Subject: Folding observation drone for patrol teams

Hello,

Our patrol and search teams need a small camera quadcopter that one person carries and launches by hand. It watches people and vehicles by day and night, so we need a wide and a close-up daylight picture as well as a thermal one. The picture must stay level in a 30° bank, and tilt from straight down to 25° above the horizon.

Take-off mass is 700 g with cameras and battery. We need 50 minutes in the air and a top speed of 18 m/s. Our vehicle chargers are planned around an average draw of 78 W in hover. Folded, with propellers and antenna still on, it goes into a case pocket of 370 x 140 x 110 mm.

It flies in rain and dust, to IP53. Without its battery it may lie in a closed vehicle at 70 °C.

In the field, a gloved operator must change the battery, or a damaged set of arms and motors, without tools. The camera unit may take a screwdriver. The flight electronics must not be openable without leaving a trace.

It has to take what we already own: 2.4 GHz antennas with the SMA thread (1/4-36), microSD cards and USB-C chargers.

We expect to take 600 a year. The builder is a small precision workshop with a few fitters. Tools must be simple, with one cavity each, and all assembly is by hand.

Please send us a concept with your reasoning, and tell us plainly where a target can't be met.

Kind regards,
Equipment office, patrol service

The designer's answer:

## What 50 minutes asks

50 min at 78 W is 65 Wh. With a tenth kept in reserve, the pack must hold 72 Wh: four 21700 cells in series, 4 x 3.6 V x 5 Ah. They weigh 4 x 69 = 276 g, so 424 g is left for everything else.

Ideal hover power is T^1.5/√(2ρA). At 700 g on four 203 mm propellers it is 32 W. Each rotor gives 4 N at most, 16 N in all. On the 800 g that the parts add up to, this is 20 m/s², about 2 g. Arms, battery magnets and the gimbal's pitch axis are checked at that load.

## Fitting the case pocket

| Choice | Taken | Alternative | Why it loses |
|---|---|---|---|
| Propellers | 203 mm | 152 mm | ideal hover power rises from 32 to 43 W |
| Cells | two by two, pack 46 wide | four abreast, 90 wide | each folded front pod moves out by 22 mm: 163 wide against 140 |
| Rotor levels | rear pair 42 mm higher | all level | folded blades can't overlap: end to end they are 406 long against 370 |
| Arms | bent titanium tube | straight carbon tube | on its way down to the front pod it stands in the path of the blade tips |
| Field joints | magnets and keys | screws | need a tool |

The aircraft is a stack: fuselage on top, then a hub with the four arms, and the battery below. Front arms fold aft and rear arms forward. The folded rotor centres are only 92 mm apart, so the blades overlap, one pair above the other.

## Arms that stay open

Each arm is a 7 mm tube with a wall of 0.5 mm in front and 0.3 mm behind. At the rear knuckle, the harder case, 4 N x 118 mm = 472 N mm on a section modulus of 10.1 mm³ gives 47 MPa, so strength doesn't decide the wall. Vibration does. The front tube's stiffness is 6.8 N/mm; with about 33 g at its tip that is some 70 Hz, below the estimated 94 to 100 Hz of the hovering rotors. A 1 mm wall would bring it to about 90 Hz, next to hover.

Rotor torque, cant and drag at top speed try to fold an arm with an estimated 0.16 N m. A sprung roller sits in a V-notch of the knuckle, which lies 1.8° past the open stop. It presses the arm home with 67 N x 7.3 mm x tan 26.8° = 0.25 N m, without counting friction. A spring of 48 N would give 0.18 N m, only 0.02 more than the load, and an arm that folds in flight drops the aircraft on people. The same roller holds the folded position at 93°.

## Rotors

The motors drive directly. At 1,100 rpm/V the torque constant is 0.0087 N m/A, so the 6 A limit gives 0.052 N m. That is the estimated need at 4 N and 8,600 rpm; there is no more in hand. A bench run must show the 4 N, or the propeller needs less pitch. Two 3 x 7 x 3 bearings carry each shaft. The bell's top is closed and conical, to shed rain.

## Joints without tools

Four magnet pairs of 10 N hold the battery: 40 N, against 325 g x 20 m/s² = 6.5 N plus the push of the contact springs and the foam ring. Until that push is added from their data, the hold isn't shown. Four pairs of 16 N join hub and fuselage. Magnets resist sliding poorly, so each face has two tapered keys. The rear key lies in a slot, so that the two don't fight over their spacing. Foam rings seal the contacts.

## A level picture

Three direct-drive axes follow one another: roll, yaw, pitch. The thermal core and both day lenses share one head.

| Axis | Range | Rated / peak torque |
|---|---|---|
| Roll | ±35° | 0.007 / 0.014 N m |
| Yaw | ±20° | 0.005 / 0.010 N m |
| Pitch | -90° to +30° | 0.007 / 0.014 N m |

A 46 g head that is 1 mm out of balance asks for 0.0009 N m at 2 g, and the sealed idle bearing for 0.0005. Pitch needs 0.0014 of its 0.007 N m, before the cable's stiffness. Balance and cable drag on roll and yaw are still to be tested. Roll carries the whole gimbal, so its bearings stand 8.4 mm apart, against 3.9 in the other two motors. The gimbal hangs on four silicone dampers.

## Materials and processes at 600 a year

| Pieces | Material | Process and what it asks |
|---|---|---|
| Shell, hood liner, tail cover, keel | PC-ABS | injection moulding; walls about 1 mm, with draft; loose cores for the shell |
| Battery tub and lid | PC-ABS V0 | injection moulding, parted at the seam |
| Hub tray and cover, pods, propellers | PA6-GF30 | injection moulding; the hub's pin holes are reamed as a pair; loose cores for hub tray and pods |
| Chassis, roll link, yoke, camera housing and back | 6061-T6 | milling |
| Gimbal mount | 6061-T6 | laser-cut plate |
| Motor bases and bells | 6061-T6 | turning |
| Knuckles | 7075-T6 | milling in several set-ups |
| Motor and gimbal shafts | stainless 420 | turned, hardened, ground |
| Trunnion | stainless 303 | turning |
| Arms | titanium grade 2 | drawn tube, bent once at 21 mm radius |
| Cell strips and tabs | DC01, nickel-plated | laser cutting |
| Detent springs | stainless 304 | coiling |
| Button, card cover | silicone | pressing |
| Gaskets, insulation, light lenses | foam, card, PC V0, acrylic | die or laser cutting |
| Five circuit boards | FR4 | placed and reflowed |

The chassis also spreads the heat of computer and radio, which lie on it on thermal pads. Plastic shell and metal chassis grow differently in heat, so a 0.5 mm line of elastic adhesive joins them.

Cells, stators and magnet rings, bearings, cameras, radio, computer, connectors, dampers, screws and the hub's numbered seal are bought.

## Cables

Three motor leads run inside each tube. Each tube passes beside its hinge pin, so the leads go straight through and loop in the hub. One 1.5 mm bundle serves the gimbal. It is tied to each link so that every axis has its own slack, and reaches the head through a hollow trunnion.

## Assembly and service

1. Build the gimbal and the four rotor motors on the bench.
2. Set pins, arms, detents and drive board in the hub tray; plug in the motors, screw down its own cover and stick the numbered seal across the seam.
3. Weld the cells' strips, solder them to the battery board and bond the pack shut.
4. Fit main board, radio and the tail cover with its board to the chassis, test the fuselage open, then bond on the shell.
5. Fit the gimbal with two screws, then the antenna; snap on rotor set and battery; add the propellers.

A damaged rotor set is swapped whole. The fuselage can't be opened for repair without breaking its bond, which is the price of the tamper requirement.

## Check against the brief

| Target | Verdict |
|---|---|
| 700 g | missed: battery 325 + fuselage 140 + hub 85 + arms 98 + rotors 64 + gimbal 88 = 800 g, estimated; 100 g must come off the 524 g that aren't cells |
| 78 W in hover | missed: about 92 W, estimated; without those 100 g the rotors' share falls to (700/800)^1.5 = 82%, which about mends this and the flight time but leaves nothing to spare; the draw must then be measured in hover |
| 50 min | missed: 0.9 x 72 Wh / 92 W = 42 min |
| 18 m/s | to be tested |
| Launched by hand | not shown: the hand holds the pack, and the front blade tips pass about 40 mm from its front corners; a marked grip further aft must be worked out and tried |
| 370 x 140 x 110 folded | met: about 330 x 120 x 97, antenna down and blades turned along the arms |
| Wide, close-up and thermal pictures | met: 6 mm and 25 mm lenses, thermal core |
| Level in a 30° bank | met in range: ±35° of roll; the torque to hold it is to be tested |
| Straight down to 25° up | met in hover: -90° to +30°; in fast flight the aircraft's own tilt takes from one end; do you need 25° up there too? |
| IP53 | to be tested |
| 70 °C without battery | to be tested |
| Changes without tools | met for battery and rotor set; the grip in gloves is to be tested |
| Tamper evidence | met: the flight controller is in the bonded fuselage; the hub's screwed and silicone-sealed cover, over the speed controllers, could be opened and closed again, so a numbered seal that tears lies across its seam; its number is noted in the rotor set's own papers, as the set can move to another aircraft |
| SMA, microSD, USB-C | met for SMA: 1/4-36 jack on the spine; met for microSD: the card, 11 wide, passes the 12.6 opening in the tail's side into a socket on the tail board; to be tested for USB-C: the socket sits in the opening at the battery's rear, but charging from your chargers must be tried |
| 600 a year, simple tools | met for cavities: one each is enough for 600 sets; met for simple tools: the moulds of shell, hub tray and pods would need slides, so loose cores set by hand replace these; that slows 600 x (1 + 1 + 4) = 3,600 shots a year, by an estimated minute each or 60 hours in all; the fitters' hours are to be tested |

Weak spots:
- The propellers' blunt trailing edges fill well in the mould but cost power; as the draw is too high, their 0.7 mm must come down as far as the mould still fills.
- The rotors pass through the arms' resonance on run-up and in a fast descent. The shaking must be measured, and the descent rate limited to keep them above it.
- The detent's strong spring makes folding take more effort: about 0.4 N m with grease. Once the grease is washed out it becomes stiff to fold, with an estimated 0.7 to 2.8 N m. The rear tube bends at 10.1 mm³ x 275 MPa = 2.8 N m, which the worst case already reaches. The notches therefore need a dry lubricant coating, not in the model yet, and a test must show that a dry detent still gives way before that.
- The current limits allow peaks of 4 x 6 + 1.7 = 26 A from cells rated for 25 A, so after one second the flight controller must cap the sum at 25 A; the model doesn't have this cap yet. Steady full thrust stays below that: 4 x 0.052 N m x 900 rad/s = 187 W, or 250 W with an estimated quarter lost, is 21 A at 12 V, plus the 1.7 A; to be measured on a nearly empty pack.
- A bare drop from 1 m is likely to bend an arm, and the rotor set is then changed.

Open points:
- Holding up release: the notches' coating and the test of a dry detent, the current cap, the push on the battery's magnets and the launching grip.
- Also open: the 100 g, which the model below still carries. Which parts can give it up has to be worked out. If that can't be found, would you take 800 g, 92 W and 42 min?

design.py (build123d, millimetres) builds the pieces and their assembly, and ends with product, the parts list, where each made piece names the folder of its shop programs. Its other words: bodies: what moves as one, the first standing still; joins: how the copies of a body hold; joints: a tree, each at 0 in the pose drawn; after: joints that move first; holds_by: the pair that keeps a setting, or hand, or load; lifted: off the floor for this move; stops: copies that meet at the end of a range; followers: pushed along until they touch; springs: their two ends; cables: drawn only; order: each copy with the way it comes from, and how far; show: about six seconds of the product at work; in_place: wound, tied or threaded where it sits; yearly: how many are made in a year; spec: the ratings, loads, sizes and flows of such a product; drives: what moves each axis; tools: tool points with their payload; balances: it walks, flies, swims or balances; tolerances: datums, sizes and fits that matter, by piece. Part 1 of 4:

FILE: design.py
"""Folding camera quadcopter: fuselage, three-axis gimbal, rotor set and battery. The nose points to -y."""
import math
from functools import cache
from itertools import pairwise

from build123d import *


DRAFT, WALL, THIN, GLUE = 1, 1, 1, 0.1  # mouldings
PRESS, BOSS_PRESS, LEAD_IN = 0.02, 0.04, 0.3  # interference of ground and of turned press fits, and the chamfer at their mouths
RACE_PLAY, RACE_PRESS = 0.02, 0.004  # ground shafts in their bearings: rotors (with retaining compound) and gimbal (k5)
BOND, SHAFT_NECK = 0.03, 2.5  # play of seats with retaining compound; the shafts' ends in the bells

# ---- Fuselage
ARCH_Z, ARCH_FULL = 42, (0.87, 0.79)  # foot of the arched section; its fullness across and upward
SPINE_HALF, SPINE_TOP, TAIL_Y, SPINE_STATIONS = 23, 77, 146, (-50, -20, 15, 45, 75, 104)
HOOD = [(-161, 34.5, 92), (-150, 34.2, 91.7), (-140, 33.7, 91.2), (-130, 32.7, 90.2), (-120, 30.3, 87.3), (-110, 26.7, 82.6),
        (-100, 23.9, 78.5), (-90, 23.1, 77.1), (-80, SPINE_HALF, SPINE_TOP)]  # y, half width, crown
HOOD_FLARE = -0.025  # slope at the nose
NOSE_Y, HOOD_EDGE, LINER_EDGE = -160, (54, 52), (50, 47)  # lower edges at the nose and at the rear of the hood
CHIN_Z, CHIN_Y, CHIN_FULL, LINER_T = 29.5, -109, (0.7, 0.45), 1.1
BULKHEAD_Y, BULKHEAD_T = -99, 1.2
DECK_Z, DECK_T, RIM_Z, RIM_T = 57, 0.8, 60, 0.9  # the chassis
CHASSIS_HALF, RIM_HALF = 22.3, 20.8
SHELL_BOND = 0.5  # line of elastic polyurethane adhesive between shell and chassis, set by glass beads; it takes up the 0.18 that each end moves at 70 C
TAIL_FRONT, TAIL_SEAM, TAIL_FLOOR = 110, 47, 44
BUTTON_AT, BUTTON_D, BUTTON_HOLE, BUTTON_SEAT = (0, -2), 9, 8.8, 75.3  # the hole squeezes the button's skirt by 11 %
CARD_Y, CARD_Z, CARD_SLOT = 121, 56.8, (12.6, 3)  # passes a microSD card, 15 x 11 x 1, which its socket throws 3 out of the skin
CARD_SKIN, TETHER, TETHER_HOLE = (22.4, 0.078), 13, 1.5  # the skin's half width and lean there; the cover's stud behind the window's middle
CARD_SOCKET = (15, 14, 1.9)  # at the left edge of the tail board
VENT_AT, VENT_HOLE, VENT = (0, 153), 2, (7, 0.2)  # membrane through which the barometer breathes
ANTENNA_AT, ANTENNA_PAD, SMA_D, SMA_PITCH, SMA_FLAT = (11.5, 88), 1.5, 6.35, 0.706, 2.7  # SMA, 1/4-36, in a D-hole
SWIVEL_Z, WHIP_STEP, WHIP_TIP = 94, 47, 92
BOARD_Z, BOARD_T, BOARD_POST = 62, 1, 4.6
MAIN_BOARD = (17.5, -94, 13)  # half width, front, rear
MAIN_SCREWS = [(x, y) for y in (-88, -55, 8) for x in (-14, 14)]
RADIO_Y, RADIO_PITCH = 37, (28, 35)
RADIO_SCREWS = [(x * RADIO_PITCH[0] / 2, RADIO_Y + y * RADIO_PITCH[1] / 2) for y in (-1, 1) for x in (-1, 1)]
COMPUTER_Y, PAD_T, PAD_GAP = -18, 0.75, 0.6  # the modules squeeze their thermal pads by 20 %
RADIO_PLUG, TAIL_PLUG, TAIL_SOCKET, PLUG_TOP = (0, 8), (-8.5, -8.5), (5.7, 115.6), 65.9  # sockets for the cables
TAIL_BOARD_Z, TAIL_BOARD_T, TAIL_BOARD_HALF, TAIL_BOARD_Y = 54.5, 1, 20.6, 127
TAIL_SCREWS, SENSORS, RECEIVER_AT = [(17, 116), (-11, 137), (1, 142.5)], [(-7, 122), (6, 127)], (6.8, 129.5)

# ---- Faces between the modules
MAGNET_H, MAGNET_Y, KEY_SLOT = 3, (-44, 64), 1  # each rear key lies in a slot
MAGNET_D, MAGNET_X = 6, 8.5  # hub to battery: grade N52, 10 N a pair
DECK_MAGNET_D, DECK_MAGNET_X = 8, 9.5  # fuselage to hub: grade N48H, for 120 C, 16 N a pair
MAGNETS, DECK_MAGNETS = ([(x, y) for y in MAGNET_Y for x in (-half, half)] for half in (MAGNET_X, DECK_MAGNET_X))
KEYS = [(0, y) for y in MAGNET_Y]
KEY_D, KEY_H, KEY_TAPER, KEY_HOLE = 2.8, 2.4, 10, 3.7
CONTACT, CONTACT_PITCH, UPPER_CONTACT_Y = (17, 6.4), 2.54, 8  # two rows of six
GASKET_W, GASKET_T, GASKET_SEAT = 2, 1, 0.7  # foam round the contacts, squeezed by 30 %

# ---- Hub
HUB_Z, HUB_SEAM, HUB_FLOOR, HUB_WALL = 34, 50.5, 1, 1.1
HUB_MID, HUB_REACH, HUB_HALF, WAIST_HALF, WAIST = 6, 102.5, 17.3, 15.3, (-18, 76)
HINGE_X, HINGE_REACH = 16, 86
PIN_D, PIN_L, WASHER_T, END_PLAY, LUG_T, EAR_D = 3, 22, 0.5, 0.25, 3, 7.6  # the pins are pressed down on to an anvil under the lugs
PIN_HOLE, PIN_BORE, PIN_CORE = 2.98, 3.05, 2.4  # in the tray, in the cover, as moulded; a step reamer sizes them through both, screwed together, and the two stay a pair
NOTCH = (-13, 6.8)  # opening for a knuckle, from its pin toward the hub's end and its middle
FLOW_LEADER = (5, 0.6)  # tray and cover fill from their front ends, so that they stay flat; this ridge under the cover's roof carries the melt as far as the contacts
HUB_SCREWS = [(0, HUB_MID + s * y) for s in (-1, 1) for y in (76, 97)]
DAM_REACH, GROMMET_X, GROMMET_D, LEAD_D = 64.5, 4.5, 4.4, 1.8  # cross walls that keep rain from the drive board
DRIVE_BOARD, DRIVE_Z = (13, -54, 66), (HUB_Z + DECK_Z - BOARD_T) / 2
DRIVE_SCREWS, SCREW_BOSS = [(x, y) for y in (-20, 31) for x in (-9.5, 9.5)], 6.4  # they clamp cover, board and tray; the hub's seam is bedded in silicone
BOARD_GRIP, BOARD_KEEPER = 2.5, 4.5  # a rib of the tray and one of the cover hold so much of each end of the board; the length of the cover's
DRAINS, DRAIN_D, DRAIN_WAY = [(s * 12.3, y) for y in (-54.5, 57) for s in (-1, 1)], 2, 0.3  # each has a groove that leads out over the battery
MOTOR_SOCKET, MOTOR_PLUG, MOTOR_SOCKET_AT = (9, 6.5, 5), (7.6, 7.5, 3.6), (6, 14.8)  # keyed, 3 ways at 2.5; x, and distance from the cross wall
LIGHTS, LIGHT = [(HUB_HALF, -50), (WAIST_HALF, 54)], (8, 3.5, 2)
HUB_SEAL = (14, 8, 0.1)  # numbered label across the seam, on the right of the waist; the hinge pins let the cover only lift straight, so one is enough
KEEL_Z, KEEL_REAR, TRUSS_Z = 19, -58.5, 42.5
# The detent holds 0.34 N m without any friction, 0.42 as it is packed with waterproof grease, and 0.7 to 2.8 washed dry (friction 0.3 to 0.5); it would lock at 0.57.
# The rotor's torque and cant and the drag at top speed fold an arm with 0.16 N m at most.
DETENT_Z, DETENT_ANGLE, ROLLER_D, ROLLER_L, ROLLER_R = 41.5, 120, 4, 8, 7.3  # ROLLER_R: its centre from the pin
NOTCH_HALF, NOTCH_ROOT = 65, 1.55  # half angle and root radius of the V-notches
NOTCH_PAST = (1.8, 3.5)  # degrees by which they lie past the open and the folded stop, so that the roller presses the arm home
SLOT_FROM, SLOT_PLAY, SLOT_WALL, SLOT_TOP, TIE_AT = 5.95, 0.25, 1.2, 45, 7.5  # the roller's guide in the hub
SPRING_D, SPRING_WIRE, SPRING_COILS, SPRING_FITTED, SPRING_FREE = 5, 1, 5, 12, 14.5  # 67 N
SPRING_BAY, SPRING_RAMP = 5.4, (2.6, 46.8)  # width of its bed; length and top of the ramp that it is pushed down

# ---- Arms; each has its own frame on the hinge pin, with x along the arm
SWEEP, FOLD, TUBE_D, BEND_R = 12, 93, 7, 21
BARREL_R, TUBE_OFFSET, BOSS_HALF, BOSS_BACK, BOSS_FRONT = 6, 6, 4.5, 6.5, 11
SOCKET, LEAD_HOLE, SLEEVE_L, STOP_Y, REST = (-4.5, 8.5), 2.5, 3, 9.2, (12.5, 15)
CROSS_PIN_D, CROSS_PIN_L, CROSS_PIN_AT = 1.5, 10, 5  # it sets the tube's roll in the knuckle, which cants the front rotors by 3 degrees and the rear by 4
# The walls put the arms' first bending modes at 71 Hz in front and 76 Hz behind, a fifth and more under the rotors' 94 to 100 Hz in hover
FRONT = dict(name="front", end=-1, wall=0.5, length=143, root_z=44, level_z=19, slope=-32, roll=3.5, base=35.7, height=14.2)
REAR = dict(name="rear", end=1, wall=0.3, length=126, root_z=42, level_z=61, slope=10.5, roll=4, base=37, height=11)
CORNERS = [(FRONT, 1), (FRONT, -1), (REAR, 1), (REAR, -1)]  # right and left
POD_R, POD_TUBE_Z, POD_SOCKET, CONE_DEPTH, CONE_TIP, BOWL_DEPTH = 14.5, -5.5, 4.5, 24.3, 3.3, 11.6
BASE_T, BASE_LIP, BASE_PILOT, POST_D, POST_TOP = 2, 1, 26.3, 9, 6.6
BASE_SCREW_X, BASE_SCREW_L, BASE_SCREW_WELL = 7.5, 10, 4.4  # from below
SCREW_SLEEVE, SLEEVE_OFF, TUBE_HOLE = (2.1, 2.5), 0.6, 2.6  # the inner screw crosses the tube in a smooth sleeve, which locks the pod on it and stands off centre to leave the lead 2.3
BASE_SCREWS = [(-BASE_SCREW_X, -SLEEVE_OFF), (BASE_SCREW_X, 0)]
BASE_VENT, BASE_VENTS = 6.5, [(x, y) for x in (4.5, -4.5) for y in (7.5, -7.5)]  # for the leads and for air
BEARING = (3, 7, 3)  # 683
BELL_D, RING_Z, BELL_TOP, BELL_FLAT, SHIM_T = 28, (0.4, 6.2), 10.5, 13, 0.5
STATOR_D, STATOR_Z = 22, (1.8, 4.8)
PROP_HUB_T, PROP_HOLE, PROP_SCREW_X, BLADE_EDGE, CAMBER = 2, 2.6, 4, 0.7, 0.035  # each propeller, and each bell with its ring, is balanced to 0.1 g mm; the trailing edges are blunt, so that they fill
BLADE = [(5, 10.5, 0, 0.5, 1.6), (9, 12.5, 9, 0.4, 1.6), (15, 17.5, 22, -0.3, 1.7), (24, 21, 23, -0.1, 1.6), (35, 21, 20, 0.3, 1.5), (50, 19, 17, 0.5, 1.4),
         (65, 16.5, 15, 0.6, 1.3), (80, 13, 13.5, 0.7, 1.3), (91, 9.5, 12, 0.8, 1.2), (98, 5.5, 11.5, 0.9, 1.1), (101.5, 2.2, 11, 1, 1)]  # radius, chord, angle, height, thickness: 8 x 4.6 inches
TOP_THRUST = 4  # newtons a rotor at 8,600 rpm, twice its share of the weight
PROP_POSE = [38, -38, -28, 43]

# ---- Gimbal, about the point where its three axes meet
GIMBAL = (0, -140, 50.5)
LARGE, SMALL = 21, 18  # motors: roll and pitch; yaw
MOTOR_L, FLANGE_T, MOTOR_POST, YAW_SCREW_R, BELL_BOSS = 8.5, 2.2, 7.6, 6, (5, 2.2)
SMALL_BEARING, BEARING_AT, MOTOR_SHIM = (3, 6, 2), (0.9, 4.8), 0.3
WAVE_WASHER = (4.6, 5.9, 0.4)  # preloads the upper bearing with 8 N, whose outer ring is then bonded; drawn flat
ROLL_TAIL, ROLL_BOSS, ROLL_SCREW_R = 4.5, 9, 7.5  # the roll motor carries the whole gimbal, so its bearings stand further apart
HALL, HALL_ANGLE = (1.2, 3.4, 0.5), 50  # an angle sensor under each motor's magnets
MOTOR_RING, MOTOR_STACK, MOTOR_LEAD_R, MOTOR_LEAD_HOLE = (2.5, 7.6), (3.5, 5.9), 6.4, 2.5  # the hole lets the lead out aslant
BUNDLE_D, BRANCH_D, TIE_HOLE, TIE_IN = 1.5, 0.9, 1.2, 1.6  # the harness is laced to the links' edges through holes that lie so far in
TIE_TAPE, TIE_SPAN = (0.6, 0.2), (2.6, 3.3)  # the tape; the thickness that it spans on a link and on the yoke's idle leg
LINK_T, LINK_HUB_T, LINK_W, LINK_SINK, ROLL_Y = 2, 2.5, 10, 4.5, 24
LINK_BRACE = (10.4, 15)  # the roll link's slanted part
YAW_STOP, PITCH_STOPS = 25, (-95, 35)  # degrees at which the yoke meets the roll link's nose, and the head's lug meets the yoke; in roll the link meets the liner at 40
YOKE_TOP, YOKE_RIGHT, HEAD_LEFT, HEAD_RIGHT = 23, (20.2, 23.4), -13, 19.5
YOKE_SHOULDER = (11.8, 14.25, 10)  # centre and radius of its middle line
MOUNT_HALF, MOUNT_FLANK = 11.2, (5, -7)  # the mount's straight sides
YAW_Z = YOKE_TOP + LINK_HUB_T + MOTOR_L
PITCH_X = HEAD_LEFT - MOTOR_L
MOUNT_Y = ROLL_Y + LINK_HUB_T + MOTOR_L
MOUNT_SCREWS, MOUNT_PEGS = [(-15.2, 14.8), (15.2, 14.8)], [(-10, -12), (10, -12)]  # a damper at each; the gimbal rocks on them at about 20 Hz
DAMPER_D, DAMPER_WAIST, DAMPER_BORE, DAMPER_L = 6.2, 4.5, 3, 6
DAMPER_Y = [MOUNT_Y + (LINK_T + s * DAMPER_L) / 2 for s in (-1, 1)]
PLUG, PLUG_Z, PLUG_FLOAT, FUNNEL = (11, 3.4), BOARD_Z + BOARD_T + 1.8 - GIMBAL[2], (1, 0.4), 1  # the plug floats in the mount, sideways and along itself
IDLE_BEARING, IDLE_FLOAT = (5, 8, 2.5), 0.1  # its rubber seals drag 0.0005 N m; it floats in its seat, in line with the pitch motor, until the retaining compound has set
YOKE_BORE = IDLE_BEARING[1] + IDLE_FLOAT  # that seat and the pitch motor's register, bored in one pass
PILOT_L, PILOT_PLAY, REGISTER = 0.6, 0.01, 0.7  # the pilot on the pitch motor's base, and the register's depth
PITCH_SCREW_R, LEG_END = 7, -10  # its screws stand 1.5 d from the register and from the leg's end
THERMAL_AT, BOX_W, BOX_TOP, CORE_W = (1.3, 9.7), 22.4, 20.9, 19.8
TELE_AT, WIDE_AT, TELE_D, WIDE_D, LENS_THREAD = (-5, -7.4), (11.7, -7.4), 13.8, 15.6, 12  # M12 x 0.5 board lenses
HEAD_FACE, HEAD_SPLIT, HEAD_BACK, LENS_FRONT, HEAD_BROW = -8.5, 5, 9, -15, 1.2
FOCUS, TELE_BACK, SENSOR = 0.6, 14.5, (10, 9, 1.6)  # the lenses' travel to their shoulders, fixed with threadlocker; the boss for the long lens's sensor; a sensor's board
HEAD_SCREWS, EAR_R = [(-10.8, 9.7), (13.4, 9.7), (-8.4, -17.2), (15.2, -17.2)], 2.1
HEAD_BOARD, HEAD_BOARD_T, BACK_POCKET = 19, 0.8, 18.6
CORE_POST, CORE_THREAD, CORE_PITCH, CORE_PLUG = (3.2, 2), 4, 14.4, (0, 5.5)  # the head board is screwed to three of the core's four posts, over its plug
CORE_POSTS = [(x * CORE_PITCH / 2, z * CORE_PITCH / 2) for x, z in ((-1, -1), (-1, 1), (1, 1), (1, -1))]
BUNDLE_SOCKET, FLEX_SOCKETS, FLEX_TURN = (7, -1), [(-2.4, -5.6), (2.4, -5.6)], 17.6  # on the board; the sensors' flexes fold near the top, so that the back opens by 120 degrees
PITCH_LUG = (21.8, -8.2, -6)  # reach, underside and top of the lug on the back
SEAL_CORD, SEAL_GROOVE, SEAL_LAND = 1, (0.7, 1.3), 2.6  # O-ring on the gimbal plug, squeezed by 20 %, and the length of its bore

# ---- Battery
CELL_D, CELL_L, CELL_X, CELL_Z, CELL_MID, CELL_BAY = 21.6, 70.4, 10.9, 19.1, 20.7, 21.8  # 21700 cells, which may be 21.7 across
STRIP_T, STRIP_W, SPACER_D, SPACER_T = 0.3, 8, 20.8, 1
POLE_T, POLE_FIN, POLE_NOTCH = 2, (9.6, 32.8), (9, 2.2)  # a wall between the pack's two poles stands through the board: its inner end and top; the notch's end and width
TAB_TONGUE, BRIDGE_TONGUE, TONGUE_OUT, TONGUE_PLAY = (14, 7), (7.5, 2.5), 1, 0.3  # x and width; they stand out of plated slots in the board and are soldered from above
CAP_H, CAP_RING, BARRIER_T = 0.3, (11.5, 20.5, 0.25), 0.4  # a cell's plus cap and the paper ring round it; the paper between cells and board
PACK_HALF, PACK_Y, PACK_Z, PACK_SEAM, PACK_WALL = 23.1, (-57.5, 102), 7, 30.3, 1.05  # the aircraft rests on its front cones, the pack's skids and its rear edge, 2 degrees nose up; drawn level
PACK_TUMBLE, PACK_BILGE = 9, 8  # the belly's sides lean in below the cells' axes, and round off
SKID_X, SKID_Y, SKID_Z, SKID_T = 4, (-50, -26), 3, 1.2  # two runners under the pack's front, so that a landing does not prise it off
PACK_BOARD_HALF, PACK_BOARD_T, PORT = 19, 0.8, (9.4, 3.8)  # USB-C socket, its back potted in the lid's adhesive
USB = (8.94, 3.16, 7.35)  # that socket's width, height and length; it hangs under the board
THERMISTORS, COUPLERS = [(-7.5, -16), (-7.5, 75)], [(0, 41), (0, 45)]  # parts under the board
CELL_GAP = POLE_T / 2 + SPACER_T + STRIP_T


def tan(degrees):
    return math.tan(math.radians(degrees))


def polar(r, degrees):
    return r * math.cos(math.radians(degrees)), r * math.sin(math.radians(degrees))


# ---------------------------------------------------------------- features, added to the part that is being built
def drum(d, z0, z1, places=((0, 0),), mode=Mode.ADD, plane=Plane.XY):
    add([plane * Solid.make_cylinder(d / 2, abs(z1 - z0), Plane((x, y, min(z0, z1)))) for x, y in places], mode=mode)


def bore(d, z0, z1, places=((0, 0),), plane=Plane.XY):
    drum(d, z0, z1, places, Mode.SUBTRACT, plane)


def lead_in(d, mouth, way, plane=Plane.XY, places=((0, 0),)):
    """The chamfer of a hole that starts at the level mouth and runs up (way +1) or down."""
    add([plane * Solid.make_cone(d / 2 + LEAD_IN, d / 2 - LEAD_IN, 2 * LEAD_IN, Plane((x, y, mouth), z_dir=(0, 0, way))) for x, y in places], mode=Mode.SUBTRACT)


def boss(d, root, tip, places=((0, 0),), draft=DRAFT / 2, mode=Mode.ADD, plane=Plane.XY):
    """Drafted posts, or cored holes: d across at the tip, wider at the root."""
    length, way = abs(tip - root), (0, 0, math.copysign(1, tip - root))
    add([plane * Solid.make_cone(d / 2 + length * tan(draft), d / 2, length, Plane((x, y, root), z_dir=way)) for x, y in places], mode=mode)


def block(xs, ys, zs, mode=Mode.ADD):
    low = [min(v) for v in (xs, ys, zs)]
    add(Solid.make_box(*(max(v) - min(v) for v in (xs, ys, zs)), Plane(low)), mode=mode)


def rib(xs, ys, root, tip, draft=DRAFT / 2, mode=Mode.ADD, at=Location()):
    """A drafted rib or notch, of these sizes at its tip."""
    grow = abs(tip - root) * tan(draft)
    ends = [Wire.make_polygon([(min(xs) - g, min(ys) - g, z), (max(xs) + g, min(ys) - g, z), (max(xs) + g, max(ys) + g, z), (min(xs) - g, max(ys) + g, z)])
            for z, g in ((root, grow), (tip, 0))]
    add(at * Solid.make_loft(ends, ruled=True), mode=mode)


def oval(length, width, plane=Plane.XY, turn=0):
    with BuildSketch() as sketch:
        SlotOverall(length, width, rotation=turn)
    return plane * sketch.face()


def outline(corners, plane=Plane.XY):
    """A sketch through corners (u, v), or (u, v, radius) where they are rounded."""
    with BuildSketch() as sketch:
        with BuildLine():
            Polyline([c[:2] for c in corners], close=True)
        make_face()
        for u, v, radius in (c for c in corners if len(c) == 3):
            fillet(sketch.vertices().sort_by_distance((u, v, 0))[0], radius)
    face = sketch.face()
    return plane * (face if face.normal_at().Z > 0 else -face)


def slab(half, y0, y1, radius, z=0):
    return outline([(half, y0, radius), (half, y1, radius), (-half, y1, radius), (-half, y0, radius)], Plane.XY.offset(z))


def turned(profile, mode=Mode.ADD):
    revolve(outline(profile, Plane.XZ), Axis.Z, mode=mode)


def soften(face, convex, concave):
    """The face with its corners rounded, as a cutter leaves them."""
    edge = face.outer_wire()
    for step in (concave, -concave - convex, convex):
        edge = edge.offset_2d(step)
    face = Face(edge)
    return face if face.normal_at().Z > 0 else -face


def from_side(corners):
    """A side profile (y, z), drawn right across the aircraft."""
    return Solid.extrude(outline(corners, Plane.YZ.offset(-80)), (160, 0, 0))


def ring(inner, outer, z0, z1):
    with BuildPart() as part:
        drum(outer, z0, z1)
        bore(inner, z0, z1)
    return part.part


def facing(y):
    """A plane across the aircraft at y, whose sketches are in x and z; its normal points to the nose."""
    return Plane.XZ.offset(-y)


# ---------------------------------------------------------------- fuselage
def quarter(y, half, crown, full, side):
    rise = crown - ARCH_Z
    lean = abs(rise) * full[1] * tan(DRAFT)
    return Edge.make_bezier((side * half, y, ARCH_Z), (side * (half - lean), y, ARCH_Z + full[1] * rise), (side * half * full[0], y, crown), (0, y, crown))


def arch(y, half, crown, chin=None):
    """A section of the fuselage: an arch on a flat foot, or on the bowl of the chin."""
    foot = [quarter(y, half, chin, CHIN_FULL, s) for s in (-1, 1)] if chin is not None else [Edge.make_line((-half, y, ARCH_Z), (half, y, ARCH_Z))]
    return Face(Wire([*(quarter(y, half, crown, ARCH_FULL, s) for s in (1, -1)), *foot]))


def hood_rows(depth):
    """The hood's rows at that depth under the skin, with two more in each gap so that the loft stays fair."""
    ys, halves, crowns = zip(*HOOD)
    curves = [Edge.make_spline([Vector(y, size) for y, size in zip(ys, sizes)], [(1, HOOD_FLARE, 0), (1, 0, 0)], parameters=ys, scale=False) for sizes in (halves, crowns)]
    rows = []
    for k in range(25):
        y = ys[0] + (ys[-1] - ys[0]) * k / 24
        spots = [(curve.geom_adaptor().Value(y).Y(), curve.geom_adaptor().DN(y, 1).Y()) for curve in curves]
        rows.append((y, *(size - depth * math.hypot(1, slope) for size, slope in spots)))
    return rows


@cache
def skin(depth=0.0):
    """The fuselage as one solid: hood, spine and round tail."""
    rows = hood_rows(depth)
    y, half, crown = rows[-1]
    with BuildPart() as body:
        loft([arch(*row) for row in rows])
        for start, end in pairwise((y, *SPINE_STATIONS, TAIL_Y)):
            extrude(arch(start, half, crown), end - start, dir=(0, 1, 0))
        edge = quarter(TAIL_Y, half, crown, ARCH_FULL, 1)
        revolve(Face(Wire([edge, *Wire.make_polygon([edge @ 1, (0, TAIL_Y, ARCH_Z), edge @ 0], close=False).edges()])), Axis((0, TAIL_Y, 0), (0, 0, 1)), 180)
    return body.part


@cache
def hood(depth=0.0):
    with BuildPart() as body:
        loft([arch(y, half, crown, CHIN_Z + depth + (y - BULKHEAD_Y) * tan(5)) for y, half, crown in hood_rows(depth)])
    return body.part


def shell_edge(drop=0.0):
    """The shell's lower edge from the side, nose first."""
    step, deck = BULKHEAD_Y + BULKHEAD_T, DECK_Z + DECK_T + SHELL_BOND
    return [(NOSE_Y, HOOD_EDGE[0] - drop), (step - 0.3, HOOD_EDGE[1] - drop), (step, deck), (TAIL_FRONT - 0.1, deck), (TAIL_FRONT + 0.3, TAIL_SEAM), (200, TAIL_SEAM)]


NOSE_RAKE = (NOSE_Y + 70 * tan(DRAFT), HOOD_EDGE[0] + 70)


def make_upper_shell(drilled=True):
    with BuildPart() as shell:
        add(skin())
        boss(12, 70, SPINE_TOP + 0.2, [ANTENNA_AT], DRAFT)
        add(from_side([NOSE_RAKE, *shell_edge(), (200, 0), (-200, 0), (-200, NOSE_RAKE[1])]), mode=Mode.SUBTRACT)
        add(skin(WALL), mode=Mode.SUBTRACT)
        boss(9.8, 66, SPINE_TOP + 0.2 - ANTENNA_PAD, [ANTENNA_AT], DRAFT, Mode.SUBTRACT)
        boss(BUTTON_D + 4.5, SPINE_TOP - 0.8, BUTTON_SEAT, [BUTTON_AT], DRAFT)
        with BuildPart(mode=Mode.SUBTRACT):
            drum(SMA_D + 0.2, 70, 80, [ANTENNA_AT])
            block((0, SPINE_HALF), (ANTENNA_AT[1] + SMA_FLAT + 0.1, TAIL_Y), (70, 80), Mode.SUBTRACT)
        bore(BUTTON_HOLE, 70, 80, [BUTTON_AT])
        add(card_window(), mode=Mode.SUBTRACT)
        if drilled:
            bore(TETHER_HOLE, -SPINE_HALF, -RIM_HALF + 0.5, [(CARD_Y + TETHER, CARD_Z)], Plane.YZ)
    return shell.part


def card_window(reach=40):
    with BuildSketch(Plane.YZ.offset(-reach)) as slot:
        with Locations((CARD_Y, CARD_Z)):
            RectangleRounded(*CARD_SLOT, 1)
    return Solid.extrude(slot.sketch.face(), (reach - RIM_HALF + 0.5, 0, 0))


def liner_mouth():
    """All that lies in front of the liner's rim and below its edge."""
    return from_side([(NOSE_Y, 130), (NOSE_Y, LINER_EDGE[0], 3), (CHIN_Y - 3, LINER_EDGE[1], 6), (CHIN_Y + 1, 20), (CHIN_Y + 1, 0), (-200, 0), (-200, 130)])


def make_hood_liner():
    rear, wall, seat = BULKHEAD_Y + BULKHEAD_T, facing(BULKHEAD_Y), BULKHEAD_Y - GIMBAL[1] - DAMPER_Y[1]
    screws, pegs = ([(x, GIMBAL[2] + z) for x, z in places] for places in (MOUNT_SCREWS, MOUNT_PEGS))
    window = wall.shift_origin((0, BULKHEAD_Y, GIMBAL[2] + PLUG_Z))
    with BuildPart() as liner:
        add(hood())
        front, back = shell_edge(GLUE)[:2]
        add(from_side([(-200, front[1]), front, back, (0, back[1] - 1), (0, 0), (-200, 0)]), mode=Mode.INTERSECT)  # the strip under the shell's edge
        add(hood(WALL + GLUE))
        block((-50, 50), (rear, 0), (0, 100), Mode.SUBTRACT)
        with BuildPart(mode=Mode.SUBTRACT):
            add(hood(WALL + GLUE + LINER_T))
            block((-50, 50), (BULKHEAD_Y, 0), (0, 100), Mode.SUBTRACT)
        add(liner_mouth(), mode=Mode.SUBTRACT)
        boss(5.4, 0, seat, screws + pegs, plane=wall)  # seats for the dampers
        boss(5.4, 0, -2, screws, plane=facing(rear))
        bore(3, seat, seat - 4.2, screws, wall)  # for the threaded inserts
        boss(DAMPER_BORE - 0.1, seat, seat + DAMPER_L - 1, pegs, plane=wall)
        boss(DAMPER_BORE - 1.1, seat + DAMPER_L - 1, seat + DAMPER_L, pegs, 25, plane=wall)
        boss(2.8, -BULKHEAD_T, seat - 1.2, pegs, mode=Mode.SUBTRACT, plane=wall)
        mouth = SEAL_LAND - BULKHEAD_T + FUNNEL  # the collar that leads the plug in and seals on its O-ring
        extrude(oval(*(size + 3.4 for size in PLUG), window), mouth, taper=DRAFT)
        extrude(oval(*(size + 0.2 for size in PLUG), window), 4, both=True, mode=Mode.SUBTRACT)
        extrude(oval(*(size + 0.2 for size in PLUG), window.offset(mouth - FUNNEL)), FUNNEL, taper=-40, mode=Mode.SUBTRACT)
    return liner.part


CHASSIS_Y = (BULKHEAD_Y + BULKHEAD_T + GLUE, TAIL_FRONT - 0.2)


def contact_window(y, z):
    return slab(CONTACT[0] / 2 + GLUE, y - CONTACT[1] / 2 - GLUE, y + CONTACT[1] / 2 + GLUE, 1.6, z)


def key_slot(width, z):
    return oval(width + KEY_SLOT, width, Plane((*KEYS[1], z)), 90)


def chassis_plans():
    """Deck, the rim's outside and inside, and the two pads over the magnets."""
    floor = DECK_Z + DECK_T
    with BuildSketch(Plane.XY.offset(floor)) as pads:
        with Locations(*KEYS):
            SlotCenterToCenter(2 * DECK_MAGNET_X, DECK_MAGNET_D + 2)
    return (slab(CHASSIS_HALF, *CHASSIS_Y, 2.5, DECK_Z), slab(RIM_HALF, *CHASSIS_Y, 3, floor),
            slab(RIM_HALF - RIM_T, CHASSIS_Y[0] + RIM_T, CHASSIS_Y[1] - RIM_T, 3 - RIM_T, floor), pads.sketch.faces())


def make_chassis():
    floor, (deck, rim, well, pads) = DECK_Z + DECK_T, chassis_plans()
    with BuildPart() as chassis:
        extrude(deck, DECK_T)
        extrude(rim, RIM_Z - floor)
        extrude(well, RIM_Z - floor, mode=Mode.SUBTRACT)
        extrude(pads, MAGNET_H)
        drum(BOARD_POST, floor, BOARD_Z, MAIN_SCREWS + RADIO_SCREWS)
        bore(2, DECK_Z, BOARD_Z, MAIN_SCREWS + RADIO_SCREWS)
        bore(DECK_MAGNET_D + GLUE, DECK_Z, DECK_Z + MAGNET_H, DECK_MAGNETS)
        bore(KEY_HOLE, DECK_Z, DECK_Z + MAGNET_H, KEYS[:1])
        extrude(key_slot(KEY_HOLE, DECK_Z), MAGNET_H, mode=Mode.SUBTRACT)
        extrude(contact_window(UPPER_CONTACT_Y, DECK_Z), DECK_T, mode=Mode.SUBTRACT)
    return chassis.part


def tail_plan(r, front, z, centre=TAIL_Y):
    sides = Wire.make_polygon([(-r, centre, z), (-r, front, z), (r, front, z), (r, centre, z)], close=False)
    face = Face(Wire([*sides.edges(), Edge.make_three_point_arc((r, centre, z), (0, centre + r, z), (-r, centre, z))]))
    return face if face.normal_at().Z > 0 else -face


TAIL_LIP = SPINE_HALF - WALL - 0.3


def make_tail_cover():
    floor, front = TAIL_FLOOR + WALL, CHASSIS_Y[1] - 0.05
    with BuildPart() as cover:
        extrude(tail_plan(SPINE_HALF - 0.1, front, TAIL_SEAM), TAIL_FLOOR - TAIL_SEAM, taper=DRAFT)
        fillet(cover.edges().group_by(Axis.Z)[0].filter_by(lambda e: e.center().Y > front + 1), 2)
        extrude(tail_plan(TAIL_LIP, front, TAIL_SEAM), 2, taper=DRAFT)
        extrude(tail_plan(TAIL_LIP - 1, front + WALL + 0.2, TAIL_SEAM + 2), floor - TAIL_SEAM - 2, taper=DRAFT, mode=Mode.SUBTRACT)
        with BuildPart():  # front wall, bonded to the chassis and to both sides of the shell
            rib((-SPINE_HALF, SPINE_HALF), (front + 0.15, front + WALL + 0.2), floor, RIM_Z)
            add(skin(WALL + 0.15), mode=Mode.INTERSECT)
        boss(4.2, floor, TAIL_BOARD_Z, TAIL_SCREWS)
        boss(1.6, TAIL_BOARD_Z, floor + 1, TAIL_SCREWS, mode=Mode.SUBTRACT)
        bore(8, TAIL_FLOOR, floor, SENSORS)
        bore(VENT_HOLE, TAIL_FLOOR, floor, [VENT_AT])
    return cover.part


BUTTON_FOOT = BOARD_Z + BOARD_T + 2.25


def make_button():
    """The shell sits in a groove between its flange and its bead; a thin web carries the cap and its plunger."""
    r, web, lip = BUTTON_D / 2, SPINE_TOP + 0.2, BUTTON_SEAT - 0.8
    with BuildPart() as button:
        turned([(0, BUTTON_FOOT), (1.9, BUTTON_FOOT), (2.2, web), (r - 0.9, web), (r - 0.85, lip), (r + 1.8, lip), (r + 1.8, BUTTON_SEAT), (r, BUTTON_SEAT), (r, SPINE_TOP),
                (r + 0.7, SPINE_TOP), (r + 0.7, web + 0.6, 0.5), (2.4, web + 0.6), (2.2, web + 1.6, 0.6), (0, web + 1.6)])
    return button.part


def make_card_cover():
    """z = 0 lies on the shell, and x points to the tail: a tab for the nail ahead, a tether with a barbed stud behind."""
    t, end, stud = 0.8, CARD_SLOT[0] / 2 + 1.2, (TETHER_HOLE - 0.1) / 2
    with BuildPart() as cover:
        barb = outline([(0, -2.6), (0.5, -2.6), (stud + 0.4, -1.5), (stud + 0.4, -1.25), (stud, -1.25), (stud, 0), (0, 0)], Plane.XZ.shift_origin((TETHER, 0, 0)))
        revolve(barb, Axis((TETHER, 0, 0), (0, 0, 1)))
        with BuildSketch():
            RectangleRounded(2 * end, CARD_SLOT[1] + 2.4, 1.5)
            with Locations((TETHER / 2, 0)):
                SlotCenterToCenter(TETHER, 2.6)
        extrude(amount=t)
        extrude(outline([(1.5 - end, 0.4), (0.2 - end, 0.4), (-end - 2.4, 1), (-end - 2.4, 1 + t), (1.5 - end, t + 0.1)], Plane.XZ), 1.8, both=True)
        with BuildSketch():
            RectangleRounded(CARD_SLOT[0] + 0.4, CARD_SLOT[1] + 0.4, 1.2)  # squeezed by 12 % in the window
        extrude(amount=-1)
        chamfer(cover.edges().filter_by_position(Axis.Z, -1.01, -0.99).filter_by(lambda e: e.center().X < end), 0.25)
    return cover.part


def make_main_board():
    with BuildPart() as board:
        extrude(slab(*MAIN_BOARD, 2), BOARD_T)
        bore(2.2, 0, BOARD_T, MAIN_SCREWS)
    return board.part


def make_tail_board():
    with BuildPart() as board:
        extrude(tail_plan(TAIL_BOARD_HALF, TAIL_FRONT + 2, 0, TAIL_BOARD_Y), TAIL_BOARD_T)
        bore(2.2, 0, TAIL_BOARD_T, TAIL_SCREWS)
    return board.part


def make_unit(width, length, height, radius=0.6):
    """A bought block that stands on z = 0: a shielded module, a thermal pad."""
    with BuildPart() as unit:
        extrude(slab(width / 2, -length / 2, length / 2, radius), height)
    return unit.part


UNDER_BOARD = BOARD_Z - DECK_Z - DECK_T - PAD_GAP


def make_computer():
    with BuildPart() as module:
        extrude(slab(15, -18, 18, 1), -1.2)
        extrude(slab(13, -16, 16, 1), -UNDER_BOARD)
    return module.part


def make_radio():
    with BuildPart() as radio:
        extrude(slab(17, -20.5, 20.5, 2), BOARD_T)
        extrude(slab(11, -18, 18, 1), -UNDER_BOARD)
        extrude(slab(11, -13, 15, 1), BOARD_T + 3)
        block((-4, 4), (-20, -16), (BOARD_T, BOARD_T + 2.4))  # data and power socket
        drum(2.6, BOARD_T, BOARD_T + 2.4, [(6, 18)])  # antenna socket
        bore(2.2, 0, BOARD_T, [(x, y - RADIO_Y) for x, y in RADIO_SCREWS])
    return radio.part


def make_receiver():
    with BuildPart() as receiver:
        extrude(slab(8, -8, 8, 0.5), 2.6)
        extrude(slab(9, -9, 9, 2, 2.6), 4)
        drum(1.6, 6.6, 7, [(1.5, 0)])
    return receiver.part


def make_card_socket():
    """It stands on z = 0, and the card goes in along x."""
    length, width, height = CARD_SOCKET
    with BuildPart() as socket:
        block((0, length), (-width / 2, width / 2), (0, height))
        block((0, length - 0.8), (-5.6, 5.6), (0.5, 1.6), Mode.SUBTRACT)
    return socket.part


def make_down_sensor(eyes):
    """Flow camera (one eye) or laser range finder (two); it hangs under z = 0."""
    with BuildPart() as sensor:
        extrude(slab(4.2, -4.2, 4.2, 0.5), -4.5)
        drum(6.6 / eyes, -8.2, -4.5, [(3.6 * (k - (eyes - 1) / 2), 0) for k in range(eyes)])
    return sensor.part


def contact_places():
    return [((k - 2.5) * CONTACT_PITCH, row * CONTACT_PITCH / 2) for row in (-1, 1) for k in range(6)]


def make_spring_block():
    height = DRIVE_Z - HUB_Z
    with BuildPart() as contacts:
        extrude(slab(CONTACT[0] / 2, -CONTACT[1] / 2, CONTACT[1] / 2, 1.5), height - 0.5)
        drum(1.3, height - 0.5, height, contact_places())
    return contacts.part


def make_pad_block(height):
    with BuildPart() as pads:
        extrude(slab(CONTACT[0] / 2, -CONTACT[1] / 2, CONTACT[1] / 2, 1.5), height - 0.1)
        drum(2, height - 0.1, height, contact_places())
    return pads.part


def make_antenna_jack():
    with BuildPart() as jack:
        drum(SMA_D, 0, 8.5)
        block((-4, 4), (SMA_FLAT, 4), (0, 8.5), Mode.SUBTRACT)
        with BuildSketch():
            RegularPolygon(4, 6, major_radius=False)
        extrude(amount=-2)
        drum(4.5, -8.5, -2)
        drum(2.6, 0, 5, [(0, -6.5)], plane=Plane.XZ)
    return jack.part


def make_jack_nut():
    with BuildPart() as nut:
        with BuildSketch():
            RegularPolygon(4, 6, major_radius=False)
        extrude(amount=1.8)
        bore(SMA_D, 0, 1.8)
    return nut.part


ANTENNA_FOOT = SPINE_TOP + 0.2 + 1.9 - SWIVEL_Z


def make_antenna_base():
    with BuildPart() as base:
        turned([(0, ANTENNA_FOOT), (4, ANTENNA_FOOT), (4, -3.4, 0.6), (2.7, -3.4), (2.7, 2.7, 2.6), (0, 2.7)])
        block((-1.3, 1.3), (-4, 4), (-3.4, 4), Mode.SUBTRACT)
        drum(1.6, -1.4, 1.4, plane=Plane.YZ)
        bore(SMA_D, ANTENNA_FOOT, ANTENNA_FOOT + 5.2)
    return base.part


def make_antenna_whip():
    with BuildPart() as whip:
        turned([(0, 3), (3.2, 3, 0.8), (3.2, WHIP_STEP, 1), (1.9, WHIP_STEP), (1.8, WHIP_TIP, 1.5), (0, WHIP_TIP)])
        drum(4.6, -1.25, 1.25, plane=Plane.YZ)
        block((-1.25, 1.25), (-2.3, 2.3), (0, 3.2))
        bore(1.66, -2, 2, plane=Plane.YZ)
    return whip.part


# ---------------------------------------------------------------- hub
def hand(arm, side):
    """+1 where the arm folds against the clock and its rotor turns with it, seen from above."""
    return -arm["end"] * side


def hinge_y(arm):
    return HUB_MID + arm["end"] * HINGE_REACH


def arm_frame(arm, side, fold=0):
    return Location((side * HINGE_X, hinge_y(arm), 0), (0, 0, 90 - side * 90 + hand(arm, side) * (fold - SWEEP)))


def detent_frame(arm, side):
    """On the hinge pin, with x along the detent."""
    return arm_frame(arm, side) * Rot(0, 0, hand(arm, side) * (DETENT_ANGLE + SWEEP))


def pins(arm, side):
    """Hinge pin and stop pin."""
    return [tuple((arm_frame(arm, side) * Pos(*at)).position)[:2] for at in ((0, 0), (-BOSS_BACK - PIN_D / 2, -hand(arm, side) * STOP_Y))]


def lug_z(arm):
    """Underside and top of the lower lug, and the underside of the upper."""
    top = arm["base"] - WASHER_T
    return (top - LUG_T if arm is FRONT else HUB_Z), top, arm["base"] + arm["height"] + WASHER_T + END_PLAY


def hub_plan(inset, z):
    wide, slim, ends = HUB_HALF - inset, WAIST_HALF - inset, [HUB_MID - HUB_REACH + inset, HUB_MID + HUB_REACH - inset]
    a, b, corner = WAIST[0] - inset / 4, WAIST[1] + inset / 4, 3 - inset
    right = [(wide, ends[0], corner), (wide, a), (slim, a + 3), (slim, b - 3), (wide, b), (wide, ends[1], corner)]
    return outline(right + [(-c[0], *c[1:]) for c in reversed(right)], Plane.XY.offset(z))


def hub_body(inset, z):
    """The hub from its seam to the level z."""
    return Solid.extrude_taper(hub_plan(inset, HUB_SEAM) if z > HUB_SEAM else -hub_plan(inset, HUB_SEAM), (0, 0, z - HUB_SEAM), DRAFT)


def hinge_notches(reach=25):
    with BuildPart() as notches:
        for arm, side in CORNERS:
            rib((side * 12.5, side * reach), [hinge_y(arm) - arm["end"] * v for v in NOTCH], HUB_SEAM + 1, lug_z(arm)[1], DRAFT)
    return notches.part


DAMS = [HUB_MID - DAM_REACH, HUB_MID + DAM_REACH]
GROMMETS = [(side * GROMMET_X, HUB_MID + arm["end"] * DAM_REACH) for arm, side in CORNERS]
MOTOR_SOCKETS = [(side * MOTOR_SOCKET_AT[0], HUB_MID + arm["end"] * (DAM_REACH - MOTOR_SOCKET_AT[1])) for arm, side in CORNERS]


def dams(root):
    for y in DAMS:
        half = (HUB_HALF if y < WAIST[0] else WAIST_HALF) - 0.7
        rib((-half, half), (y - 0.5, y + 0.5), root, HUB_SEAM)
        bore(GROMMET_D, -2, 2, [(-GROMMET_X, HUB_SEAM), (GROMMET_X, HUB_SEAM)], facing(y))


def board_ribs(root, tip, length):
    """On the middle line, from the grip on each end of the drive board toward the cross wall."""
    for y, end in zip(DRIVE_BOARD[1:], (-1, 1)):
        rib((-0.45, 0.45), (y - end * BOARD_GRIP, y + end * (length - BOARD_GRIP)), root, tip)


def magnet_seats(face, inward, roof=1, d=MAGNET_D, places=MAGNETS):
    """Pockets that open to a module's face."""
    boss(d + 2.2, face + inward * 0.5, face + inward * (MAGNET_H + roof), places)
    bore(d + GLUE, face, face + inward * MAGNET_H, places)


def truss():
    """The crossed ribs of the hub's side."""
    y0, y1, mid = WAIST[0] + 0.3, WAIST[1] - 0.3, TRUSS_Z
    centre = (y0 + y1) / 2
    with BuildSketch() as cross:
        with BuildLine():
            for s in (-1, 1):
                ThreePointArc((y0, mid + s * 7.4), (centre, mid + s * 2.2), (y1, mid + s * 7.4))
            Line((y0, mid - 7.4), (y0, mid + 7.4))
            Line((y1, mid - 7.4), (y1, mid + 7.4))
        make_face()
        for y, way in ((y0, 1), (y1, -1)):
            add(outline([(y, mid - 4.2), (y + way * 34, mid, 0.8), (y, mid + 4.2)]), mode=Mode.SUBTRACT)
    return cross.face()


SPRING_FROM, ROLLER_SWEEP = ROLLER_R + ROLLER_D / 2, BARREL_R + ROLLER_D


def gasket_plan(y=0, z=0, grow=0.0):
    half, length = (size / 2 + GLUE + GASKET_W + grow for size in CONTACT)
    return slab(half, y - length, y + length, 1.6 + GASKET_W + grow, z)


def contact_seat(y, face, inward):
    """A window for the spring contacts in a recess for their gasket."""
    way = (0, 0, inward)
    extrude(gasket_plan(y, face + inward * 0.5, 0.2 + HUB_FLOOR), GASKET_SEAT + HUB_FLOOR - 0.5, dir=way)
    extrude(gasket_plan(y, face, 0.2), GASKET_SEAT, dir=way, mode=Mode.SUBTRACT)
    extrude(contact_window(y, face), GASKET_SEAT + HUB_FLOOR, dir=way, mode=Mode.SUBTRACT)


def make_contact_gasket():
    with BuildPart() as gasket:
        extrude(gasket_plan(), GASKET_T)
        extrude(contact_window(0, 0), GASKET_T, mode=Mode.SUBTRACT)
    return gasket.part


def detent_guide(arm, side):
    """Two walls with a cheek each for the roller, an end wall with a ramp, and beds for roller and spring."""
    at, turn, floor = detent_frame(arm, side), hand(arm, side), HUB_Z + HUB_FLOOR
    end, near, bay, (ramp, top), seat = SPRING_FROM + SPRING_FITTED + 0.04, ROLLER_D / 2 + 0.07, SPRING_BAY / 2, SPRING_RAMP, DETENT_Z + SPRING_D / 2
    with BuildPart() as guide:
        rib((end + 0.2, end + ramp + 1.2), (-0.55, 0.55), floor, top)
        extrude(outline([(end, seat), (end + ramp, top), (end, top)], Plane.XZ), 1, both=True, mode=Mode.SUBTRACT)
        rib((end, end + SLOT_WALL), (-bay - 0.5, bay + 0.5), floor, seat)
        for s, cheek in ((turn, near), (-turn, near + SLOT_PLAY)):
            rib((SLOT_FROM, end + SLOT_WALL + 0.1), (s * bay, s * (bay + SLOT_WALL)), floor, SLOT_TOP)
            rib((SLOT_FROM, SPRING_FROM - 0.2), (s * cheek, s * (bay + 0.5)), floor, SLOT_TOP)
        rib((BARREL_R + 0.4, end + 0.5), (-0.55, 0.55), floor, DETENT_Z - ROLLER_L / 2)
        rib((ROLLER_SWEEP + 0.3, end + 0.5), (-0.5, 0.5), floor, DETENT_Z - SPRING_D / 2)
    return at * guide.part

def make_hub_tray(reamed=True):
    floor = HUB_Z + HUB_FLOOR
    with BuildPart() as tray:
        add(hub_body(0, HUB_Z))
        for x in (-HUB_HALF + 0.4, WAIST_HALF - 0.6):
            extrude(Plane.YZ.offset(x) * truss(), HUB_HALF - WAIST_HALF + 0.2, dir=(1, 0, 0))
        add(hub_body(HUB_WALL, floor), mode=Mode.SUBTRACT)
        add(hinge_notches(), mode=Mode.SUBTRACT)
        for arm, side in CORNERS:
            (low, top, _), (pin, stop), turn = lug_z(arm), pins(arm, side), hand(arm, side)
            drum(2 * BARREL_R, low, top, [pin])
            drum(6, low, top, [stop])
            bore(PIN_HOLE if reamed else PIN_CORE, low, top, [pin, stop])
            if reamed:
                lead_in(PIN_HOLE, top, -1, places=[pin, stop])
            # the rest that the folded tube meets
            meets = arm["root_z"] + sum(REST) / 2 * tan(arm["slope"])
            face = TUBE_OFFSET - TUBE_D / 2 - 0.02 - (meets - HUB_Z) * tan(DRAFT / 2)
            rib(REST, (-turn * face, turn * 1.3), HUB_SEAM, HUB_Z, at=arm_frame(arm, side, FOLD))
            add(detent_guide(arm, side))
        for arm in (FRONT, REAR):  # a tie between the walls that the rollers bear on in flight
            x, y, _ = (detent_frame(arm, 1) * Pos(TIE_AT, hand(arm, 1) * (SPRING_BAY + SLOT_WALL) / 2)).position
            rib((-x + 0.1, x - 0.1), (y - 0.6, y + 0.6), floor, DETENT_Z + 1.5)
        dams(floor)
        board_ribs(floor, DRIVE_Z, DAMS[1] - DRIVE_BOARD[2] + BOARD_GRIP)
        for places, top in ((HUB_SCREWS, HUB_SEAM), (DRIVE_SCREWS, DRIVE_Z)):
            boss(4.2, floor, top, places)
            boss(1.55, top, top - 8, places, mode=Mode.SUBTRACT)
        magnet_seats(HUB_Z, 1, 1.3)
        boss(5.4, floor, HUB_Z + KEY_H + 1.2, KEYS[:1])
        extrude(key_slot(5.4, floor), KEY_H + 1.2 - HUB_FLOOR, taper=DRAFT)
        boss(KEY_D + GLUE, HUB_Z, HUB_Z + KEY_H + 0.2, KEYS[:1], KEY_TAPER, Mode.SUBTRACT)
        extrude(key_slot(KEY_D + GLUE + 2 * (KEY_H + 0.2) * tan(KEY_TAPER), HUB_Z), KEY_H + 0.2, taper=KEY_TAPER, mode=Mode.SUBTRACT)
        contact_seat(CELL_MID, HUB_Z, 1)
        bore(DRAIN_D, HUB_Z, floor, DRAINS)
        for x, y in DRAINS:
            block((x, 2 * x), (y - 0.8, y + 0.8), (HUB_Z, HUB_Z + DRAIN_WAY), Mode.SUBTRACT)
    return tray.part


def light_notches(reach=3):
    with BuildPart() as notches:
        for (half, y), side in ((light, side) for light in LIGHTS for side in (-1, 1)):
            block((side * (half - 2), side * (half + reach)), (y - LIGHT[0] / 2 - 0.05, y + LIGHT[0] / 2 + 0.05), (HUB_SEAM - 1, HUB_SEAM + LIGHT[1] + 0.05))
    return notches.part


COVER_SCREWS = [(HUB_SCREWS, HUB_SEAM), (DRIVE_SCREWS, DRIVE_Z + BOARD_T)]  # with the level of their bosses' ends
SCREW_SEAT, SCREW_CLEAR = 1.4, 2.4  # ISO 273 medium, for the scatter of two mouldings


def make_hub_cover(reamed=True):
    roof = DECK_Z - HUB_FLOOR
    with BuildPart() as cover:
        add(hub_body(0, DECK_Z))
        add(hub_body(THIN, roof), mode=Mode.SUBTRACT)
        (width, height), (x, y) = FLOW_LEADER, pins(FRONT, 1)[1]
        rib((-width / 2, width / 2), (y, UPPER_CONTACT_Y - CONTACT[1] + 0.5), roof, roof - height, 45)
        rib((0, x), (y, y + width), roof, roof - height, 45)
        for arm, side in CORNERS:
            ear, (pin, stop) = lug_z(arm)[2], pins(arm, side)
            boss(EAR_D, DECK_Z, ear, [pin])
            boss(5.4, roof, ear, [stop])
            bore(EAR_D + 0.1, ear - 1, ear, [pin])
            bore(PIN_BORE if reamed else PIN_CORE, ear, DECK_Z, [pin, stop])
            if reamed:
                lead_in(PIN_BORE, ear, 1, places=[pin, stop])
            for start, end, level in ((BARREL_R + 0.6, SPRING_FROM + 8, ROLLER_L / 2), (ROLLER_SWEEP + 0.4, SPRING_FROM + 7.8, SPRING_D / 2)):
                rib((start, end), (-0.55, 0.55), roof, DETENT_Z + level + 0.3, at=detent_frame(arm, side))  # keeps roller and spring in their guide
        dams(roof)
        board_ribs(roof, DRIVE_Z + BOARD_T, BOARD_KEEPER)
        for places, foot in COVER_SCREWS:
            boss(SCREW_BOSS, roof, foot, places)
            boss(4.2, DECK_Z, foot + SCREW_SEAT, places, mode=Mode.SUBTRACT)
            bore(SCREW_CLEAR, foot, DECK_Z, places)
        magnet_seats(DECK_Z, -1, 1, DECK_MAGNET_D, DECK_MAGNETS)
        boss(KEY_D, DECK_Z, DECK_Z + KEY_H, KEYS, KEY_TAPER)
        contact_seat(UPPER_CONTACT_Y, DECK_Z, -1)
        add(light_notches(), mode=Mode.SUBTRACT)
    return cover.part


@cache
def keel_body(inset):
    front, half = HUB_MID - HUB_REACH + 0.3 + 1.4 * inset, HUB_HALF - 0.3 - inset
    with BuildPart() as body:
        loft([slab(half, front, KEEL_REAR - inset, 3.5 - inset / 2, HUB_Z), slab(half - 4.5, front + 15, KEEL_REAR - 2 - inset, 7 - inset, KEEL_Z + inset)], ruled=True)
        fillet(body.edges().group_by(Axis.Z)[0], 3 - inset)
    return body.part


def keel_notches():
    with BuildPart() as notches:
        drum(2 * BARREL_R + 0.2, lug_z(FRONT)[0] - 0.1, HUB_Z, [pins(FRONT, side)[0] for side in (-1, 1)])
    return notches.part


def make_keel():
    with BuildPart() as keel:
        add(keel_body(0))
        add(keel_body(WALL), mode=Mode.SUBTRACT)
        add(keel_notches(), mode=Mode.SUBTRACT)
        bore(2, KEEL_Z, KEEL_Z + 3, [(0, KEEL_REAR - 10)])  # drain
    return keel.part


def make_drive_board():
    with BuildPart() as board:
        extrude(slab(*DRIVE_BOARD, 2), BOARD_T)
        bore(2.2, 0, BOARD_T, DRIVE_SCREWS)
    return board.part


def make_motor_connector(plug):
    """The socket stands on z = 0 with its mouth toward +y; the plug lies in it, with a key along its top."""
    (width, length, height), (across, long, thick), depth = MOTOR_SOCKET, MOTOR_PLUG, 4
    start, low = length / 2 - depth, (height - thick) / 2
    across += 0.04 if plug else 0  # its friction lock
    with BuildPart() as connector:
        if not plug:
            block((-width / 2, width / 2), (-length / 2, length / 2), (0, height))
        mode = Mode.ADD if plug else Mode.SUBTRACT
        block((-across / 2, across / 2), (start, start + long), (low, low + thick), mode)
        block((-0.6, 0.6), (start, start + long), (low, height), mode)
    return connector.part


def make_light_lens():
    with BuildPart() as lens:
        Box(*LIGHT, align=(Align.CENTER, Align.MIN, Align.MIN))
    return lens.part


def make_hub_seal():
    """z = 0 is the hub's seam, from which tray and cover both lean in by their draft."""
    width, height, t = HUB_SEAL
    half, lean = height / 2, height / 2 * tan(DRAFT)
    with BuildPart() as seal:
        extrude(outline([(0, 0), (-lean, half), (t - lean, half), (t, 0), (t - lean, -half), (-lean, -half)], Plane.XZ), width / 2, both=True)
    return seal.part


def make_detent_spring():
    return ring(SPRING_D - 2 * SPRING_WIRE, SPRING_D, 0, SPRING_FITTED)


def make_grommet():
    r, rim, hole = GROMMET_D / 2 + 0.2, GROMMET_D / 2 + 1, LEAD_D / 2  # the wall squeezes it on to the lead
    with BuildPart() as grommet:
        turned([(hole, -1.6), (rim, -1.6, 0.4), (rim, -0.6), (r, -0.6), (r, 0.6), (rim, 0.6), (rim, 1.6, 0.4), (hole, 1.6)])
    return grommet.part


# ---------------------------------------------------------------- arms
def socket_plane(arm, turn):
    """On the tube's axis beside the pin, in the knuckle's coordinates; its normal runs along the tube."""
    a, z = polar(1, arm["slope"])
    return Plane((0, -turn * TUBE_OFFSET, arm["root_z"] - arm["base"]), x_dir=(0, 1, 0), z_dir=(a, 0, z))


def rolled(arm, turn):
    """From the arm's frame to the tube's, which is rolled about the axis of its socket."""
    root = Pos(0, 0, arm["root_z"]) * Rot(0, -arm["slope"], 0)
    return Pos(0, -turn * TUBE_OFFSET, 0) * root * Rot(-turn * arm["roll"], 0, 0) * root.inverse()


def cross_pin_plane(arm, turn):
    """Where the pin crosses the tube's axis, in the tube's coordinates; its normal runs toward the hinge pin."""
    x, z = polar(CROSS_PIN_AT, arm["slope"])
    return Plane((x, 0, arm["root_z"] + z), z_dir=(0, turn, 0))


def cross_pin_place(arm, turn):
    """At the pin's outer end, in the knuckle's coordinates."""
    return Pos(0, 0, -arm["base"]) * rolled(arm, turn) * Location(cross_pin_plane(arm, turn).offset(-BOSS_HALF))


def knuckle_plan():
    with BuildSketch() as plan:
        Circle(BARREL_R)
        add(outline([(x, -TUBE_OFFSET + y) for x, y in ((-BOSS_BACK, -BOSS_HALF), (BOSS_FRONT, -BOSS_HALF), (BOSS_FRONT, BOSS_HALF), (-BOSS_BACK, BOSS_HALF))]))
    with BuildSketch() as notched:
        add(soften(plan.face(), 0.6, 2.2))
        along, across = polar(ROLLER_R, NOTCH_PAST[0])
        apex = along - (across + ROLLER_D / 2 / math.cos(math.radians(NOTCH_HALF))) / tan(NOTCH_HALF)  # the roller lies on one flank
        mouth = (BARREL_R + 0.1 - apex) * tan(NOTCH_HALF)
        for fold in (-NOTCH_PAST[0], FOLD + NOTCH_PAST[1]):
            add(outline([(BARREL_R + 0.1, -mouth), (BARREL_R + 0.1, mouth), (apex, 0, NOTCH_ROOT)]), rotation=DETENT_ANGLE + SWEEP - fold, mode=Mode.SUBTRACT)
    return notched.face()


def knuckle_blank(arm, turn):
    with BuildPart() as blank:
        extrude(knuckle_plan(), arm["height"], dir=(0, 0, 1))
        if turn < 0:
            mirror(about=Plane.XZ, mode=Mode.REPLACE)
    return blank.part


def make_knuckle(arm, turn):
    plane = socket_plane(arm, turn)
    with BuildPart() as knuckle:
        add(knuckle_blank(arm, turn))
        split(bisect_by=plane.offset(SOCKET[1]), keep=Keep.BOTTOM)
        bore(TUBE_D + GLUE, *SOCKET, plane=plane)
        bore(LEAD_HOLE, -20, 0, plane=plane)
        lead_in(TUBE_D + GLUE, SOCKET[1], -1, plane)
        bore(CROSS_PIN_D, -1, CROSS_PIN_L + 0.2, plane=Plane(cross_pin_place(arm, turn)))
        bore(PIN_BORE, 0, arm["height"])
        lead_in(PIN_BORE, 0, 1)
        lead_in(PIN_BORE, arm["height"], -1)
    return knuckle.part


def arm_path(arm):
    """Root, knee and tip of the tube's centre line, as (x, z)."""
    back, drop = polar(SOCKET[0], arm["slope"])
    knee = (arm["level_z"] - arm["root_z"]) / tan(arm["slope"])
    return [(back, arm["root_z"] + drop), (knee, arm["level_z"]), (arm["length"] - POD_SOCKET, arm["level_z"])]


def make_arm(arm):
    with BuildPart() as tube:
        with BuildLine(Plane.XZ) as path:
            FilletPolyline(arm_path(arm), radius=BEND_R)
        x, z = arm_path(arm)[-1]
        with BuildSketch(Plane((x, 0, z), z_dir=(1, 0, 0))):
            Circle(TUBE_D / 2)
            Circle(TUBE_D / 2 - arm["wall"], mode=Mode.SUBTRACT)
        sweep(path=path.line)
        bore(CROSS_PIN_D, -TUBE_D, TUBE_D, plane=cross_pin_plane(arm, 1))
        bore(TUBE_HOLE, z - TUBE_D, z + TUBE_D, [(arm["length"] - BASE_SCREW_X, -SLEEVE_OFF)])
    return tube.part
